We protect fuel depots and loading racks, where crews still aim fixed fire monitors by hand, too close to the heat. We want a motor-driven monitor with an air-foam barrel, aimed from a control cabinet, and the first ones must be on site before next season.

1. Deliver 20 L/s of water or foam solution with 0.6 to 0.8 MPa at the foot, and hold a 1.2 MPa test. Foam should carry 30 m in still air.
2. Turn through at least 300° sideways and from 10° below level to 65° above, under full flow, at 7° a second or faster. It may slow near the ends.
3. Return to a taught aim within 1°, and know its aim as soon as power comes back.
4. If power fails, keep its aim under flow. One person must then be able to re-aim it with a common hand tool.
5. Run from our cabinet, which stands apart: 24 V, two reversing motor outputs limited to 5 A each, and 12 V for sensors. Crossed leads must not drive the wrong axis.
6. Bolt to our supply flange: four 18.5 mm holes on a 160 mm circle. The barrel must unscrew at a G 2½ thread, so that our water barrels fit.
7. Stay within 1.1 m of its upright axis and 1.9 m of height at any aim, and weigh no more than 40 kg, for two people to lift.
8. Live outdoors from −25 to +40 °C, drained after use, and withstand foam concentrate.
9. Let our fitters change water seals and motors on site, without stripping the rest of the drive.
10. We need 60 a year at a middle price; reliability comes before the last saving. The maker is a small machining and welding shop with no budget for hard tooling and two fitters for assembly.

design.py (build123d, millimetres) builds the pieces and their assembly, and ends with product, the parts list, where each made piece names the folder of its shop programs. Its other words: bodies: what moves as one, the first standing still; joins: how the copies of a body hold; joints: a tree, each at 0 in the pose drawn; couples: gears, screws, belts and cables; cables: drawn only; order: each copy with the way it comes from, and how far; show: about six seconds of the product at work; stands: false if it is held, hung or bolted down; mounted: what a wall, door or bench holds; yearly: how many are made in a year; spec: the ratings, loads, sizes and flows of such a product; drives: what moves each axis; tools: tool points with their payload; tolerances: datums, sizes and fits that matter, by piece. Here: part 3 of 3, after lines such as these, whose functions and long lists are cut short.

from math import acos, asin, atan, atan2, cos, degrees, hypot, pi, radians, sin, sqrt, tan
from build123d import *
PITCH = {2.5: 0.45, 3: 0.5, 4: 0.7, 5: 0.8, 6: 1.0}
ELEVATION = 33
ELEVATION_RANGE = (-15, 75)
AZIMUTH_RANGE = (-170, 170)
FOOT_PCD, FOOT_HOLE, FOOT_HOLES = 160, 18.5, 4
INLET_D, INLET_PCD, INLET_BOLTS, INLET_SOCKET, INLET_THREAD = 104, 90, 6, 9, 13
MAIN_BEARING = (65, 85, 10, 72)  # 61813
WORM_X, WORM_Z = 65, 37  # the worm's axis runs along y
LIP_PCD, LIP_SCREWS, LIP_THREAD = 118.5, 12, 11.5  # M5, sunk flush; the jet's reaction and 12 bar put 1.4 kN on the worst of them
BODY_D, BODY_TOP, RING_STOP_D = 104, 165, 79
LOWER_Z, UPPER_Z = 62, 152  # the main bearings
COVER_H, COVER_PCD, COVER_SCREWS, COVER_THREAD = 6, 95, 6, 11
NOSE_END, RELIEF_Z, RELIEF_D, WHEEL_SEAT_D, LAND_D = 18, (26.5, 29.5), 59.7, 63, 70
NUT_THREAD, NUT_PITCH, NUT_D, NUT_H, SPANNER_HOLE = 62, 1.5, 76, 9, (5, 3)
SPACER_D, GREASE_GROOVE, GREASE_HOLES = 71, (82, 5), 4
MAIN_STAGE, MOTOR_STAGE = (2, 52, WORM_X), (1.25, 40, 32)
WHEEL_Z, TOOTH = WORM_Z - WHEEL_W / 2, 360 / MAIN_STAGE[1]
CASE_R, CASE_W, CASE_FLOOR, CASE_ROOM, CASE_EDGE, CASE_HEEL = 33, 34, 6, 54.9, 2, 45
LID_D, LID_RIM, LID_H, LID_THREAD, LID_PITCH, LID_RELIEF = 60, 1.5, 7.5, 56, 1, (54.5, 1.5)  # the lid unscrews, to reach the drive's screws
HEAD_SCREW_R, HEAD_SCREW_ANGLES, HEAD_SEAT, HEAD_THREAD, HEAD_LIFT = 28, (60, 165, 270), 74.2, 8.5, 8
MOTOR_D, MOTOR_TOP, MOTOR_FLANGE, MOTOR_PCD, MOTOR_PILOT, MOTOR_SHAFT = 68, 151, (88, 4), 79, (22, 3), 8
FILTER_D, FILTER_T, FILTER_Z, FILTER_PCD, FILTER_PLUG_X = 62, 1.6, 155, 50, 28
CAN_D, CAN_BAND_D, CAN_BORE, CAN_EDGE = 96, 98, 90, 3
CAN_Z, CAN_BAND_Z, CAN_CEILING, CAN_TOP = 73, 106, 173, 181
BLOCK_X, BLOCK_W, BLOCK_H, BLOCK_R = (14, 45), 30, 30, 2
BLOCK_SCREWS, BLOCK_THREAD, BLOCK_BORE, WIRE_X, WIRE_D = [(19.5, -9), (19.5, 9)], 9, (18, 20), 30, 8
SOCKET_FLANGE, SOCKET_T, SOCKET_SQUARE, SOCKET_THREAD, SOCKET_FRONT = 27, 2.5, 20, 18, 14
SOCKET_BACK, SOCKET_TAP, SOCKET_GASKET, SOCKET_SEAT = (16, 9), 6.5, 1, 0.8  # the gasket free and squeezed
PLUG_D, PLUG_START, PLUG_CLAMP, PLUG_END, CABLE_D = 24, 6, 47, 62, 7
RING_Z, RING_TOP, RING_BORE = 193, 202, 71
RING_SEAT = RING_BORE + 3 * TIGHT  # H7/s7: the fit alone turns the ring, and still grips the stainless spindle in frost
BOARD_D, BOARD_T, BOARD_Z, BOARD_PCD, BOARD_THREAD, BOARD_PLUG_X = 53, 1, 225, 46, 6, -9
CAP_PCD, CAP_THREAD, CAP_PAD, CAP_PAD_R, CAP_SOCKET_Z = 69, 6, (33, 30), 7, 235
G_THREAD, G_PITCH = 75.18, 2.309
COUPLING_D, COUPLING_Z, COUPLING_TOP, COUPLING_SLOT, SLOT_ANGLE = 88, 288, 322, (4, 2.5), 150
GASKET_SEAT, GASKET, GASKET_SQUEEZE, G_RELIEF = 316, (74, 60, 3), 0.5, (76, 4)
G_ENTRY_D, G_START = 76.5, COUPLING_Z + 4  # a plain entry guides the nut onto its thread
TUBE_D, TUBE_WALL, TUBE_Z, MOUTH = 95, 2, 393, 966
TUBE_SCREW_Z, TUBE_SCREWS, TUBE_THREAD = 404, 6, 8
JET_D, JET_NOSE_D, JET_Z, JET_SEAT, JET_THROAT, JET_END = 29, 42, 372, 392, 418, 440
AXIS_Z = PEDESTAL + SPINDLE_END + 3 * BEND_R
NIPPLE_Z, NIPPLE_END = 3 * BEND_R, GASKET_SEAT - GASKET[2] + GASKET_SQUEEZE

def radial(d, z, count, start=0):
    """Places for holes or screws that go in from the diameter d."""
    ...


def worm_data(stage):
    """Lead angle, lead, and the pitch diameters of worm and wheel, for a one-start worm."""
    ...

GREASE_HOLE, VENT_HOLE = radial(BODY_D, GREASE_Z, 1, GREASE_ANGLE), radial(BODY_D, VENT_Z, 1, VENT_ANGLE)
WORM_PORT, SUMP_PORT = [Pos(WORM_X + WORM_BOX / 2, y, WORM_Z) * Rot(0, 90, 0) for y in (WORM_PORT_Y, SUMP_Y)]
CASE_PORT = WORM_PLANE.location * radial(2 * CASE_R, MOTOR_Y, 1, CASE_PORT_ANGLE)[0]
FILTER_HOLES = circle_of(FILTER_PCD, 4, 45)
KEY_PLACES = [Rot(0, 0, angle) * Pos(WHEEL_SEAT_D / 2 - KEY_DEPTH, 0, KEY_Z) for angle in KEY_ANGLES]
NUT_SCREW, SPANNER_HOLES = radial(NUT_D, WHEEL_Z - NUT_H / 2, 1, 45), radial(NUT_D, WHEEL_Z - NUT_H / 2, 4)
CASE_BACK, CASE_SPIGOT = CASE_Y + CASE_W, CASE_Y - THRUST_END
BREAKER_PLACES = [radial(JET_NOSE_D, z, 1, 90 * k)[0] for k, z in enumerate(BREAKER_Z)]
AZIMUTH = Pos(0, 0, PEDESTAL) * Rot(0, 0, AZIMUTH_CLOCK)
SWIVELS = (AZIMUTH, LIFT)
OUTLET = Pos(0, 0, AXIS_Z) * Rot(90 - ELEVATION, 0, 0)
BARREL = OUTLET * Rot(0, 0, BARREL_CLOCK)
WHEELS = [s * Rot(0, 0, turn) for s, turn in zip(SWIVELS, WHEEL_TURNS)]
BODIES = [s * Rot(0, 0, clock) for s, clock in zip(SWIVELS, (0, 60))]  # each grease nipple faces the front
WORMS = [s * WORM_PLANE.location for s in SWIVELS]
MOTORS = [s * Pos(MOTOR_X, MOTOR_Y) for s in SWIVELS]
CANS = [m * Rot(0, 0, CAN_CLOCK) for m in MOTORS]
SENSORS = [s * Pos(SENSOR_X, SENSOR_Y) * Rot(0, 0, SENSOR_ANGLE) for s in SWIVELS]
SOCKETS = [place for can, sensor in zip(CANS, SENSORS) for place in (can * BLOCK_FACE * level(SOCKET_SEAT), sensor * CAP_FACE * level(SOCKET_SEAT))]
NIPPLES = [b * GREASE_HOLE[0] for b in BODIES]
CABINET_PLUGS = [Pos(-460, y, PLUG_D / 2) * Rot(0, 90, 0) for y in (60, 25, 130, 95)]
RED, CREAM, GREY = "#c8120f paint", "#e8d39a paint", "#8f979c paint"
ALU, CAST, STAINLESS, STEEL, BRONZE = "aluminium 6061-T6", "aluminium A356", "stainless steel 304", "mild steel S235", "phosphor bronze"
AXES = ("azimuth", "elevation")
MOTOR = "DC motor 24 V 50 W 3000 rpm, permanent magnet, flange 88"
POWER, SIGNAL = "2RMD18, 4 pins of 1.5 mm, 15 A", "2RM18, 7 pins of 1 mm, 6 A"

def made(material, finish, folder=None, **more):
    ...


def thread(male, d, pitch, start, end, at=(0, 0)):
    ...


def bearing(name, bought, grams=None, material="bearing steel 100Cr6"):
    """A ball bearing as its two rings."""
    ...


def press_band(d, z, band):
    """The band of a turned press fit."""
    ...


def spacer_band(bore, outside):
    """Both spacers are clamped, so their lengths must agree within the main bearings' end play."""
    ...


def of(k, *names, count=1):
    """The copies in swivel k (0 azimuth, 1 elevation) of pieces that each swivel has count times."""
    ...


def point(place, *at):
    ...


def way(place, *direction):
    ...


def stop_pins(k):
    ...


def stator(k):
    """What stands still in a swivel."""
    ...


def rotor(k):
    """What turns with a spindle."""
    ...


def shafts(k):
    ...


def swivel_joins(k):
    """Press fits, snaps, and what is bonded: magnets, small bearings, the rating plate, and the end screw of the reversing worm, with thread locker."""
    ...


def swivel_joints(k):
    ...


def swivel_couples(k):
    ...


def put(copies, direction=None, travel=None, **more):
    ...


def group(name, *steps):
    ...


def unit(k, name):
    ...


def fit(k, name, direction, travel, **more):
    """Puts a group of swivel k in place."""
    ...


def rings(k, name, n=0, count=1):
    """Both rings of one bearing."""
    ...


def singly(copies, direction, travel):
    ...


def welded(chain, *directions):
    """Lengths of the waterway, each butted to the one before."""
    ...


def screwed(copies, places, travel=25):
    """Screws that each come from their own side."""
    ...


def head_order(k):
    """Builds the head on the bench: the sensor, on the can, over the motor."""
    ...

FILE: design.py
def swivel_order(k, pipe, bolts):
    """Builds housing, spindle and head on the bench, and puts them together on the inlet flange; each worm is wound into its wheel."""
    top, bottom, outward = way(SWIVELS[k], 0, 0, 1), way(SWIVELS[k], 0, 0, -1), way(WORMS[k], 0, 0, 1)
    return [
        group(unit(k, "bush"), put(of(k, "Seal bush")), *[put([seal], top, 20) for seal in of(k, "Spindle seal", count=2)], put(of(k, "Pilot seal"), bottom, 15)),
        group(unit(k, "housing"), put(of(k, "Gear housing")), put(of(k, "Bush pin"), bottom, 12), fit(k, "bush", bottom, 25), put(stop_pins(k), top, 65),
              put(rings(k, "Nose bearing"), outward, 115), put(of(k, "Case dowel"), outward, 10)),
        fit(k, "housing", top, 20), *bolts,
        group(unit(k, "cover"), put(of(k, "Top cover")), put(of(k, "Dust seal"), top, 15)),
        group(unit(k, "wheel"), put(of(k, "Worm wheel")), put(of(k, "Wheel pin"), bottom, 20)),
        group(unit(k, "spindle"), *pipe, put(of(k, "Sensor ring"), bottom, 205), fit(k, "cover", bottom, 195),
              put(rings(k, "Main bearing", 1, 2), bottom, 165), put(of(k, "Bearing spacer"), bottom, 155), put(of(k, "Outer spacer"), bottom, 155),
              put(rings(k, "Main bearing", 0, 2), bottom, 75),
              put(of(k, "Bearing housing"), bottom, 170), *singly(of(k, "Cover screw", count=COVER_SCREWS), top, 20), put(of(k, "Wheel spacer"), bottom, 65),
              *[put([key], way(WHEELS[k] * at, 1, 0, 0), 15) for key, at in zip(of(k, "Wheel key", count=2), KEY_PLACES)], fit(k, "wheel", bottom, 60),
              put(of(k, "Locknut"), bottom, 35), *screwed(of(k, "Nut screw"), [WHEELS[k] * NUT_SCREW[0]], 10)),
        fit(k, "spindle", top, 70), *singly(of(k, "Lip screw", count=LIP_SCREWS), top, 20),
        *screwed(of(k, "Grease nipple", "Vent screw"), [NIPPLES[k], BODIES[k] * VENT_HOLE[0]], 15),
        group(unit(k, "worm shaft"), put(of(k, "Worm")), put(rings(k, "Thrust bearing"), outward, 50)),
        fit(k, "worm shaft", outward, 112, lead=worm_data(MAIN_STAGE)[1], at=point(WORMS[k], 0, 0, 0)),
        group(unit(k, "case"), put(of(k, "Gear case")), put(of(k, "Plate dowel"), top, 10)),
        fit(k, "case", outward, 45), put(of(k, "Case screw", count=4), outward, 50), put(of(k, "Thrust spacer"), outward, 45), put(of(k, "Worm key"), outward, 35),
        put(of(k, "Motor wheel"), outward, 35), put(of(k, "End washer"), outward, 15), put(of(k, "End screw"), outward, 30), put(of(k, "Case lid"), outward, 10),
        group(unit(k, "motor shaft"), put(of(k, "Motor worm")), put(rings(k, "Neck bearing"), top, 20), put(of(k, "Worm clip"), way(MOTORS[k], -1, 0, 0), 15)),
        fit(k, "motor shaft", top, 70, lead=worm_data(MOTOR_STAGE)[1], at=point(MOTORS[k], 0, 0, 0)), put(rings(k, "Foot bearing"), bottom, 20),
        put(of(k, "Case cover"), bottom, 10), put(of(k, "Case cover screw", count=4), bottom, 15), put(of(k, "Crank plug"), bottom, 10),
        put(of(k, "Case flange"), top, 20), put(of(k, "Plate screw", count=4), top, 20),
        *screwed(of(k, "Gear nipple", count=2), [SWIVELS[k] * WORM_PORT, SWIVELS[k] * CASE_PORT], 10),
        *head_order(k), put(["@" + unit(k, "head")], path=[way(SWIVELS[k], 0, 0, HEAD_LIFT), way(SWIVELS[k], 0, CAN_D + CASE_W, 0)]),
        put(of(k, "Head screw", count=3), bottom, 20), *screwed(of(k, "Power plug", "Plug"), SOCKETS[2 * k:], 20)]


# ---- Cables
CRIMP = 9  # how far a core reaches into its plug


def lead(d, finish, body, place, *stations):
    """A lead inside a can or cap, through stations of (point, direction)."""
    return {"d": d, "finish": finish, "through": [[body, point(place, *at), way(place, *along)] for at, along in stations]}


def inner_leads(k):
    """Socket to filter board and socket to sensor board, each with a loop that lets its cover be lifted off; filter board to brushes."""
    body, z, socket_z, back = ("base", "turret")[k], FILTER_Z + FILTER_T + 4, CAN_TOP + BLOCK_H / 2, SOCKET_SEAT - SOCKET_BACK[1]
    cores, loop_x, loop_y, loop_z = ((-2, "red plastic"), (2, "blue plastic")), MOTOR_D / 2 + 4, -9, CAN_BAND_Z + 10
    fall, rise, inward, coil = (0, 0, -1), (0, 0, 1), (-1, 0, 0), 15
    return [*[lead(1.8, colour, body, CANS[k], ((BLOCK_X[1] + back, -y, socket_z), inward), ((WIRE_X, -y, socket_z - 7), fall), ((WIRE_X, -y, CAN_CEILING + 2), fall),
                   ((loop_x - 2, 2 * loop_y - y, MOTOR_TOP), fall), ((loop_x - 2, 2 * loop_y - y, loop_z), fall), ((loop_x, loop_y, loop_z + loop_y - y), (0.2, 1, 0)),
                   ((loop_x + 1, y, loop_z), rise), ((loop_x + 1, y, z - 8), rise), ((loop_x - 7, y, z), inward), ((FILTER_PLUG_X - CRIMP, y, z), inward)) for y, colour in cores],
            *[lead(1.8, colour, body, CANS[k], ((CRIMP - FILTER_PLUG_X, y, z), inward), ((-MOTOR_D / 2, y, z), inward), ((-MOTOR_D / 2 - 7, y, z - 7), fall),
                   ((-MOTOR_D / 2, y, z - 14), (1, 0, 0))) for y, colour in cores],
            lead(3, "grey plastic", body, SENSORS[k], ((CAP_PAD[0] + back, 0, CAP_SOCKET_Z), inward), ((-4, coil, CAP_SOCKET_Z + 5), inward),
                 ((-4 - coil, 0, CAP_SOCKET_Z + 6), (0, -1, 0)), ((2, -coil - 6, CAP_SOCKET_Z + 3), (1, 0, -0.2)), ((13, -11, CAP_SOCKET_Z - 2), (0, 1, -0.2)),
                 ((2, 0, BOARD_Z + BOARD_T + 4), (-1, 0, -0.1)), ((BOARD_PLUG_X, 0, BOARD_Z + BOARD_T + 2.5), inward))]


def cable(n, *route):
    """From plug n on the monitor, hanging free through the route, and along the floor to its cabinet plug."""
    body, far = ("base", "turret")[n // 2], CABINET_PLUGS[n]
    start = [body, point(SOCKETS[n], 0, 0, PLUG_END), way(SOCKETS[n], 0, 0, 1)]
    floor = ["base", point(far, PLUG_D / 2 - CABLE_D / 2 - 1, 0, PLUG_END + 70), [-1, 0, 0]]
    return {"d": CABLE_D, "finish": "white plastic", "through": [start, *[list(station) for station in route], floor, ["base", point(far, 0, 0, PLUG_END), [-1, 0, 0]]]}


def bight(r):
    """Spare length on the floor, which the azimuth draws on as it winds a cable round the column."""
    x, y, z = -215, 310, CABLE_D / 2 + 1
    return [("base", [x + r, y - 80, z], [0, 1, 0]), ("base", [x + r, y, z], [0, 1, 0]), ("base", [x, y + r, z], [-1, 0, 0]),
            ("base", [x - r, y, z], [0, -1, 0]), ("base", [x - r, y - 110, z], [0, -1, 0])]


UP, AHEAD, ACROSS, BACK = [0, 0, 1], way(OUTLET, 0, 0, 1), [1, 0, 0], [-1, 0, 0]
LOOP = ["Spindle-1", "Long elbow-1", "Elbow-1", "Elbow-2", "Loop flange-1"]
S_PIPE = ["Spindle-2", "Elbow-3", "Elbow-4", "Long elbow-2", "Outlet nipple-1"]
BARREL_COPIES = [*of(0, "Barrel neck", "Gasket", "Jet", "Foam tube", "Mouth ring"), *of(0, "Breaker pin", count=2), *of(0, "Tube screw", count=TUBE_SCREWS)]
PIECES = {
    "Foot flange": made(STEEL, GREY), "Riser": made(STEEL, GREY), "Collar": made(STAINLESS, GREY),
    "Long elbow": made(STAINLESS, RED), "Elbow": made(STAINLESS, RED), "Loop flange": made(STAINLESS, RED),
    "Outlet nipple": made(STAINLESS, RED, threads=[thread(True, G_THREAD, G_PITCH, NIPPLE_END, COUPLING_Z + 1)]),
    "Gear housing": made(CAST, RED), "Seal bush": made(BRONZE, "bronze"), "Bearing housing": made(ALU, RED), "Top cover": made(ALU, RED),
    "Spindle": made(STAINLESS, RED, threads=[thread(True, NUT_THREAD, NUT_PITCH, NOSE_END, RELIEF_Z[0])]),
    "Bearing spacer": made(ALU, "aluminium"), "Outer spacer": made(ALU, "aluminium"), "Wheel spacer": made(ALU, "aluminium"),
    "Locknut": made("steel C45", "blackened steel", threads=[thread(False, NUT_THREAD, NUT_PITCH, WHEEL_Z - NUT_H, WHEEL_Z)]),
    "Sensor ring": made("steel C45", "black zinc steel"), "Worm": made("alloy steel 42CrMo4", "steel"), "Thrust spacer": made("steel C45", "steel"),
    "End washer": made("steel C45", "steel"), "Motor worm": made("alloy steel 42CrMo4", "steel"),
    "Gear case": made(ALU, RED, threads=[{"male": False, "d": LID_THREAD, "pitch": LID_PITCH, "from": [WORM_X, CASE_BACK - LID_RIM, WORM_Z],
                                          "to": [WORM_X, CASE_BACK - LID_H - 2 * LID_PITCH, WORM_Z]}]),
    "Case lid": made(ALU, RED, threads=[thread(True, LID_THREAD, LID_PITCH, CASE_BACK - LID_H, CASE_BACK - LID_RIM - LID_RELIEF[1])]),
    "Case cover": made(ALU, RED), "Case flange": made(ALU, RED), "Motor plate": made(ALU, RED),
    "Motor can": made(ALU, RED), "Socket block": made(ALU, RED), "Filter board": made("FR4", "green"),
    "Sensor base": made(ALU, RED), "Sensor gear": made(ALU, "anodised aluminium"), "Sensor shaft": made("stainless steel 303", "stainless steel"), "Sensor board": made("FR4", "green"),
    "Azimuth hood": made(ALU, CREAM, "sensor_hood"), "Elevation hood": made(ALU, RED, "sensor_hood"),
    "Azimuth cap": made(ALU, CREAM, "sensor_cap"), "Elevation cap": made(ALU, RED, "sensor_cap"),
    "Rating plate": made("aluminium 1050-H14", "black anodised aluminium"),
    "Barrel neck": made(ALU, CREAM, threads=[thread(False, G_THREAD, G_PITCH, G_START, GASKET_SEAT - G_RELIEF[1])]),
    "Jet": made(ALU, "black anodised aluminium"), "Foam tube": made("aluminium 6063-T6", CREAM, inside="#4a2410 paint"), "Mouth ring": made(ALU, RED),
    "Gasket": made("rubber EPDM", "black rubber"),

    **bearing("Main bearing", "ball bearing 61813, 65 x 85 x 10", 130), **bearing("Thrust bearing", "double-row angular ball bearing 3202-2RS, 15 x 35 x 15.9", 66),
    **bearing("Nose bearing", "BEARING 6000"), **bearing("Foot bearing", "BEARING 698"), **bearing("Neck bearing", "flanged ball bearing F6800-2RS, 10 x 19 x 5", 6),
    **bearing("Sensor bearing", "sealed stainless ball bearing S686-2RS, 6 x 13 x 5", 3, "stainless steel 420"),
    "Worm wheel": {"bought": "throated worm wheel, CuSn12, module 2, 52 teeth, right hand, centres 65, bore 63 H7", "material": BRONZE, "finish": "bronze", "grams": 950},
    "Motor wheel": {"bought": "throated worm wheel, CuSn12, module 1.25, 40 teeth, right hand, centres 32, bore 14 H7", "material": BRONZE, "finish": "bronze", "grams": 190},
    "Motor": {"bought": MOTOR, "material": "steel", "finish": "zinc steel", "grams": 700,
              "threads": [thread(False, 3, PITCH[3], FILTER_Z, FILTER_Z - CAP_THREAD, at) for at in FILTER_HOLES]},
    "Armature": {"bought": MOTOR, "material": "steel", "finish": "copper", "grams": 350},
    **{name: {"bought": f"panel socket {insert}", "material": "aluminium", "finish": "#3a3f3c paint", "grams": 18,
              "threads": [thread(True, SOCKET_THREAD, 1, SOCKET_FRONT, SOCKET_T + 2)]} for name, insert in (("Power socket", POWER), ("Socket", SIGNAL))},
    **{name: {"bought": f"cable plug {insert}, with cable clamp", "material": "aluminium", "finish": "#24282a paint", "grams": 35,
              "threads": [thread(False, SOCKET_THREAD, 1, PLUG_START, SOCKET_FRONT)]}
       for name, insert in (("Power plug", POWER), ("Cabinet power plug", POWER), ("Plug", SIGNAL), ("Cabinet plug", SIGNAL))},
    "Gear nipple": {"bought": "flush grease nipple DIN 3405 A M6 x 1", "material": "steel", "finish": RED, "grams": 2, "threads": [thread(True, 6, 1, 0, -5.5)]},
    "Crank plug": {"bought": "blanking plug for a 12 mm hole", "material": "rubber NBR", "finish": "#c8120f plastic", "grams": 1},
    "Grease nipple": {"bought": "grease nipple DIN 71412 A M6 x 1", "material": "steel", "finish": "blackened steel", "grams": 4, "threads": [thread(True, 6, 1, 0, -5.5)]},
    "Nipple cap": {"bought": "dust cap for a grease nipple", "material": "rubber NBR", "finish": "black rubber", "grams": 2},
    "Wheel key": {"bought": "parallel key DIN 6885 A 10 x 6 x 28", "material": "steel", "finish": "steel", "grams": 12},
    "Worm key": {"bought": "parallel key DIN 6885 A 5 x 5 x 16", "material": "steel", "finish": "steel", "grams": 3},
    "Spindle seal": {"bought": "ORING 60x3", "material": "rubber NBR"}, "Pilot seal": {"bought": "ORING 65x3", "material": "rubber NBR"},
    "Dust seal": {"bought": "ORING 69x3", "material": "rubber NBR"}, "Cap seal": {"bought": "ORING 51x2", "material": "rubber NBR"},
    "Can seal": {"bought": "ORING 89x2", "material": "rubber NBR"},
    "Socket gasket": {"bought": "flange gasket for a socket 2RM18, 1 thick", "material": "rubber NBR", "finish": "black rubber", "grams": 1},
    "Stop pin": {"bought": "hardened dowel pin ISO 8734 8 x 28", "material": "bearing steel 100Cr6", "finish": "steel", "grams": 11},
    "Wheel pin": {"bought": "hardened dowel pin ISO 8734 8 x 22", "material": "bearing steel 100Cr6", "finish": "steel", "grams": 9},
    "Case dowel": {"bought": "ISO2338 4x10"}, "Base dowel": {"bought": "ISO2338 4x10"}, "Plate dowel": {"bought": "ISO2338 4x16"},
    "Bush pin": {"bought": "ISO2338 3x8", "finish": "stainless steel"}, "Can pin": {"bought": "ISO2338 3x8", "finish": "stainless steel"},
    "Worm clip": {"bought": "DIN6799 7", "flexible": True},
    "Breaker pin": {"bought": "grooved pin ISO 8740 3 x 40, stainless", "material": "stainless steel 303", "finish": "stainless steel", "grams": 2},
    "Angle magnet": {"bought": "disc magnet 6 x 2.5, N42, magnetised diametrically, epoxy coated", "material": "steel", "finish": "black plastic", "grams": 0.5},
    "Limit magnet": {"bought": "disc magnet 4 x 3, N42, magnetised axially, epoxy coated", "material": "steel", "finish": "black plastic", "grams": 0.3},
    "Flange washer": {"bought": "ISO7089 M6", "finish": RED},
    **{name: {"bought": size, "finish": finish} for name, size, finish in (
        ("Collar screw", "ISO4762 M6x20", "zinc steel"), ("Flange bolt", "ISO4017 M6x25", "zinc steel"), ("Lip screw", "ISO10642 M5x16", RED),
        ("Vent screw", "ISO7380 M4x8", RED), ("Drain plug", "ISO4026 M6x5", RED), ("Head screw", "ISO4762 M4x10", RED),
        ("Cover screw", "ISO4762 M4x16", RED), ("Nut screw", "ISO4026 M4x6", "blackened steel"), ("End screw", "ISO10642 M5x16", "blackened steel"),
        ("Case screw", "ISO4762 M4x16", "zinc steel"), ("Case cover screw", "ISO7045 M3x10", RED), ("Plate screw", "ISO4762 M4x10", "zinc steel"),
        ("Motor screw", "ISO4762 M4x10", "zinc steel"), ("Filter screw", "ISO7045 M3x6", "zinc steel"), ("Can screw", "ISO7380 M3x8", RED),
        ("Ceiling screw", "ISO4762 M4x16", "zinc steel"), ("Hood screw", "ISO4026 M3x8", "stainless steel"), ("Board screw", "ISO7045 M2.5x6", "stainless steel"),
        ("Azimuth cap screw", "ISO7380 M3x8", CREAM), ("Elevation cap screw", "ISO7380 M3x8", RED), ("Socket screw", "ISO7045 M3x8", "zinc steel"),
        ("Tube screw", "ISO7380 M4x8", CREAM))},
}

product = {
    "name": "Electric fire monitor with foam barrel",
    "yearly": 60,
    "pieces": {name: {**piece, "folder": piece["folder"] or name.lower().replace(" ", "_")} if "folder" in piece else piece for name, piece in PIECES.items()},
    "bodies": {
        "base": [*of(0, "Foot flange", "Riser", "Collar", "Drain plug"), *stator(0)],
        "turret": [*rotor(0), *LOOP[1:], *of(0, "Flange washer", "Flange bolt", count=INLET_BOLTS), *stator(1)],
        "barrel": [*rotor(1), *S_PIPE[1:], *BARREL_COPIES],
        **shafts(0), **shafts(1)},
    # Screws take thread locker, and the metal faces of housings, cases, lids and socket blocks are bedded on sealant; neither is drawn
    "joins": [
        # Fillet welds on the pedestal, with 309L filler at its stainless collar; TIG butt welds along the waterway
        *[[a, b, "weld"] for chain in (of(0, "Foot flange", "Riser", "Collar"), LOOP, S_PIPE) for a, b in zip(chain, chain[1:])],
        *swivel_joins(0), *swivel_joins(1), ["Nipple cap-1", "Grease nipple-1", "snap"],
        ["Jet-1", "Barrel neck-1", "press"], ["Breaker pin-1", "Jet-1", "press"], ["Breaker pin-2", "Jet-1", "press"], ["Mouth ring-1", "Foam tube-1", "glue"]],
    "joints": [
        {"name": "azimuth", "type": "hinge", "on": "base", "moves": "turret", "at": point(AZIMUTH, 0, 0, UPPER_Z), "axis": UP, "range": list(AZIMUTH_RANGE)},
        {"name": "elevation", "type": "hinge", "on": "turret", "moves": "barrel", "at": [0, 0, AXIS_Z], "axis": [-1, 0, 0], "range": [a - ELEVATION for a in ELEVATION_RANGE]},
        *swivel_joints(0), *swivel_joints(1)],
    "couples": [*swivel_couples(0), *swivel_couples(1)],
    # 0.16 N m x 2080 x 0.28 gives 93 N m at the joint; the cabinet's 5 A limit sets the peak. The main worm locks itself, so there is no brake.
    # That efficiency needs grease: both gear rooms are packed with polyglycol worm-gear grease, NLGI 1, and each has a nipple by its mesh.
    "drives": [{"joint": axis, "by": of(k, "Motor", "Armature"), "rated": 85, "peak": 150, "speed": 8.6} for k, axis in enumerate(AXES)],
    # The load is the water and foam all along the outlet pipe and barrel, here put at the mouth
    "tools": [{"on": "Mouth ring-1", "at": point(OUTLET, 0, 0, MOUTH), "payload_kg": 2}],
    # Supply, from the control cabinet, which stands apart:
    #   24 V 10 A power rail -> latching stop button and contactor -> two H-bridges, each limited to 5 A
    #   12 V 0.2 A sensor rail, which stays on when the stop button cuts the drives
    # Azimuth motor: H-bridge 1 -> cable 1 (2 x 1 mm2) -> 4-pin socket on the can -> filter board -> brushes
    # Cables 1 and 3 pass through a lockable four-pole switch beside the monitor, which cuts both motors for aiming by hand
    # Azimuth angle chip and end-zone switch: sensor rail -> cable 2 (6 x 0.35 mm2) -> 7-pin socket on the cap -> sensor board;
    #   the angle comes back as a pulse width on an RS-485 pair, the switch to one input
    # Elevation motor and sensor: the same, by H-bridge 2 and cables 3 and 4, which lie in a bight on the floor for the azimuth's travel
    # Power and sensor plugs don't fit each other's sockets. Power: azimuth on pins 1 and 2, elevation on 3 and 4, so crossed leads turn nothing.
    # Sensor: 1 +12 V, 2 ground, 3 end zone, 4 and 5 the pair; a link in the socket grounds 6 on azimuth and 7 on elevation, and the cabinet blocks both motor outputs unless each is right
    # Travel ends at angles taught to the cabinet; the switch drops the drive to creep speed before that, and the stop pins lie beyond
    "cables": [
        cable(0, ("base", [-156, 132, 424], [0.75, 0.55, -1]), ("base", [-84, 138, 330], [0.1, -0.2, -1]),
              ("base", [-96, 124, 285], [-0.1, -0.4, -1]), ("base", [-89, 62, 184], [-0.3, -0.3, -1]), ("base", [-150, 58, 100], [-0.7, 0.2, -1])),
        cable(1, ("base", [-200, -78, 440], [-0.25, 0.3, -1]), ("base", [-203, -61, 350], [0, 0.05, -1]), ("base", [-197, -56, 256], [0, 0.2, -1]),
              ("base", [-201, -14, 123], [0, 0.4, -1])),
        cable(2, ("turret", [102, 126, 548], [-0.45, 0.1, -1]), ("base", [-56, 135, 386], [-0.9, 0, -1]), ("base", [-109, 122, 300], [-0.25, -0.15, -1]),
              ("base", [-119, 113, 226], [-0.2, 0, -1]), ("base", [-150, 125, 99], [-0.2, 0.3, -1]), *bight(55)),
        cable(3, ("turret", [150, 210, 700], [-0.5, 0, -1]), ("turret", [82, 173, 618], [-0.5, -0.2, -1]), ("base", [20, 152, 496], [-0.45, -0.2, -1]),
              ("base", [-68, 123, 387], [-1, -0.2, -1]), ("base", [-123, 104, 281], [-0.15, -0.3, -1]), ("base", [-124, 79, 195], [-0.1, -0.2, -1]),
              ("base", [-156, 88, 105], [-0.35, 0.4, -1]), *bight(35)),
        *inner_leads(0), *inner_leads(1)],
    "order": [
        put(["Foot flange-1"]), put(["Riser-1"], UP, 20), put(["Collar-1"], UP, 20),
        *swivel_order(0, welded(LOOP, UP, BACK, UP, ACROSS),
                      singly(of(0, "Collar screw", count=INLET_BOLTS), [0, 0, -1], 35)),
        put(["Nipple cap-1"], way(NIPPLES[0], 0, 0, 1), 15), *screwed(["Drain plug-1"], [AZIMUTH * SUMP_PORT], 10),
        *swivel_order(1, welded(S_PIPE, ACROSS, AHEAD, BACK, AHEAD),
                      singly(of(0, "Flange washer", "Flange bolt", count=INLET_BOLTS), BACK, 27)),
        group("jet", put(["Jet-1"]), *screwed(of(0, "Breaker pin", count=2), [BARREL * at for at in BREAKER_PLACES], 40)),
        group("foam barrel", put(["Barrel neck-1"]), put(["@jet"], way(OUTLET, 0, 0, -1), 160), put(["Gasket-1"], way(OUTLET, 0, 0, -1), 35), put(["Foam tube-1"], AHEAD, 55),
              *screwed(of(0, "Tube screw", count=TUBE_SCREWS), [BARREL * at for at in radial(TUBE_D, 0, TUBE_SCREWS)], 12), put(["Mouth ring-1"], AHEAD, 20)),
        put(["@foam barrel"], AHEAD, 30), put(of(0, "Cabinet power plug", "Cabinet plug", count=2), UP, 30)],
    "show": [{"move": {"azimuth": 100, "elevation": -40}, "seconds": 2}, {"move": {"azimuth": -80, "elevation": -20}, "seconds": 2.5},
             {"move": {"azimuth": -30, "elevation": 38}, "seconds": 1.5}, {"move": {"azimuth": 0, "elevation": 0}, "seconds": 1}],
    "tolerances": {
        "Bearing spacer": spacer_band(MAIN_BEARING[0], SPACER_D), "Outer spacer": spacer_band(RING_STOP_D, MAIN_BEARING[1]),
        "Spindle": press_band(RING_SEAT, (RING_Z + RING_TOP) / 2, "h7"), "Sensor ring": press_band(RING_BORE, (RING_Z + RING_TOP) / 2, "H7")},
    "stands": False,
    "mounted": ["Foot flange-1"],
    "spec": {
        "grams": 29000,  # an estimate: 24 kg for the monitor and 5 kg for the pedestal
        "volts": 24, "watts": 140,  # both motors at their rated 2.9 A
        "mates": [["Foot flange-1", f"PCD {FOOT_PCD}"]],
        "flows": [{"of": "water", "bar": 8, "in": [0, 0, 5], "out": point(OUTLET, 0, 0, JET_THROAT), "bore": JET_D - 1}],
        "loads": [{"on": "Barrel neck-1", "newtons": 1000, "way": way(OUTLET, 0, 0, -1), "at": point(OUTLET, 0, 0, JET_SEAT)}, {"in": "Long elbow-1", "bar": 12}]},
}
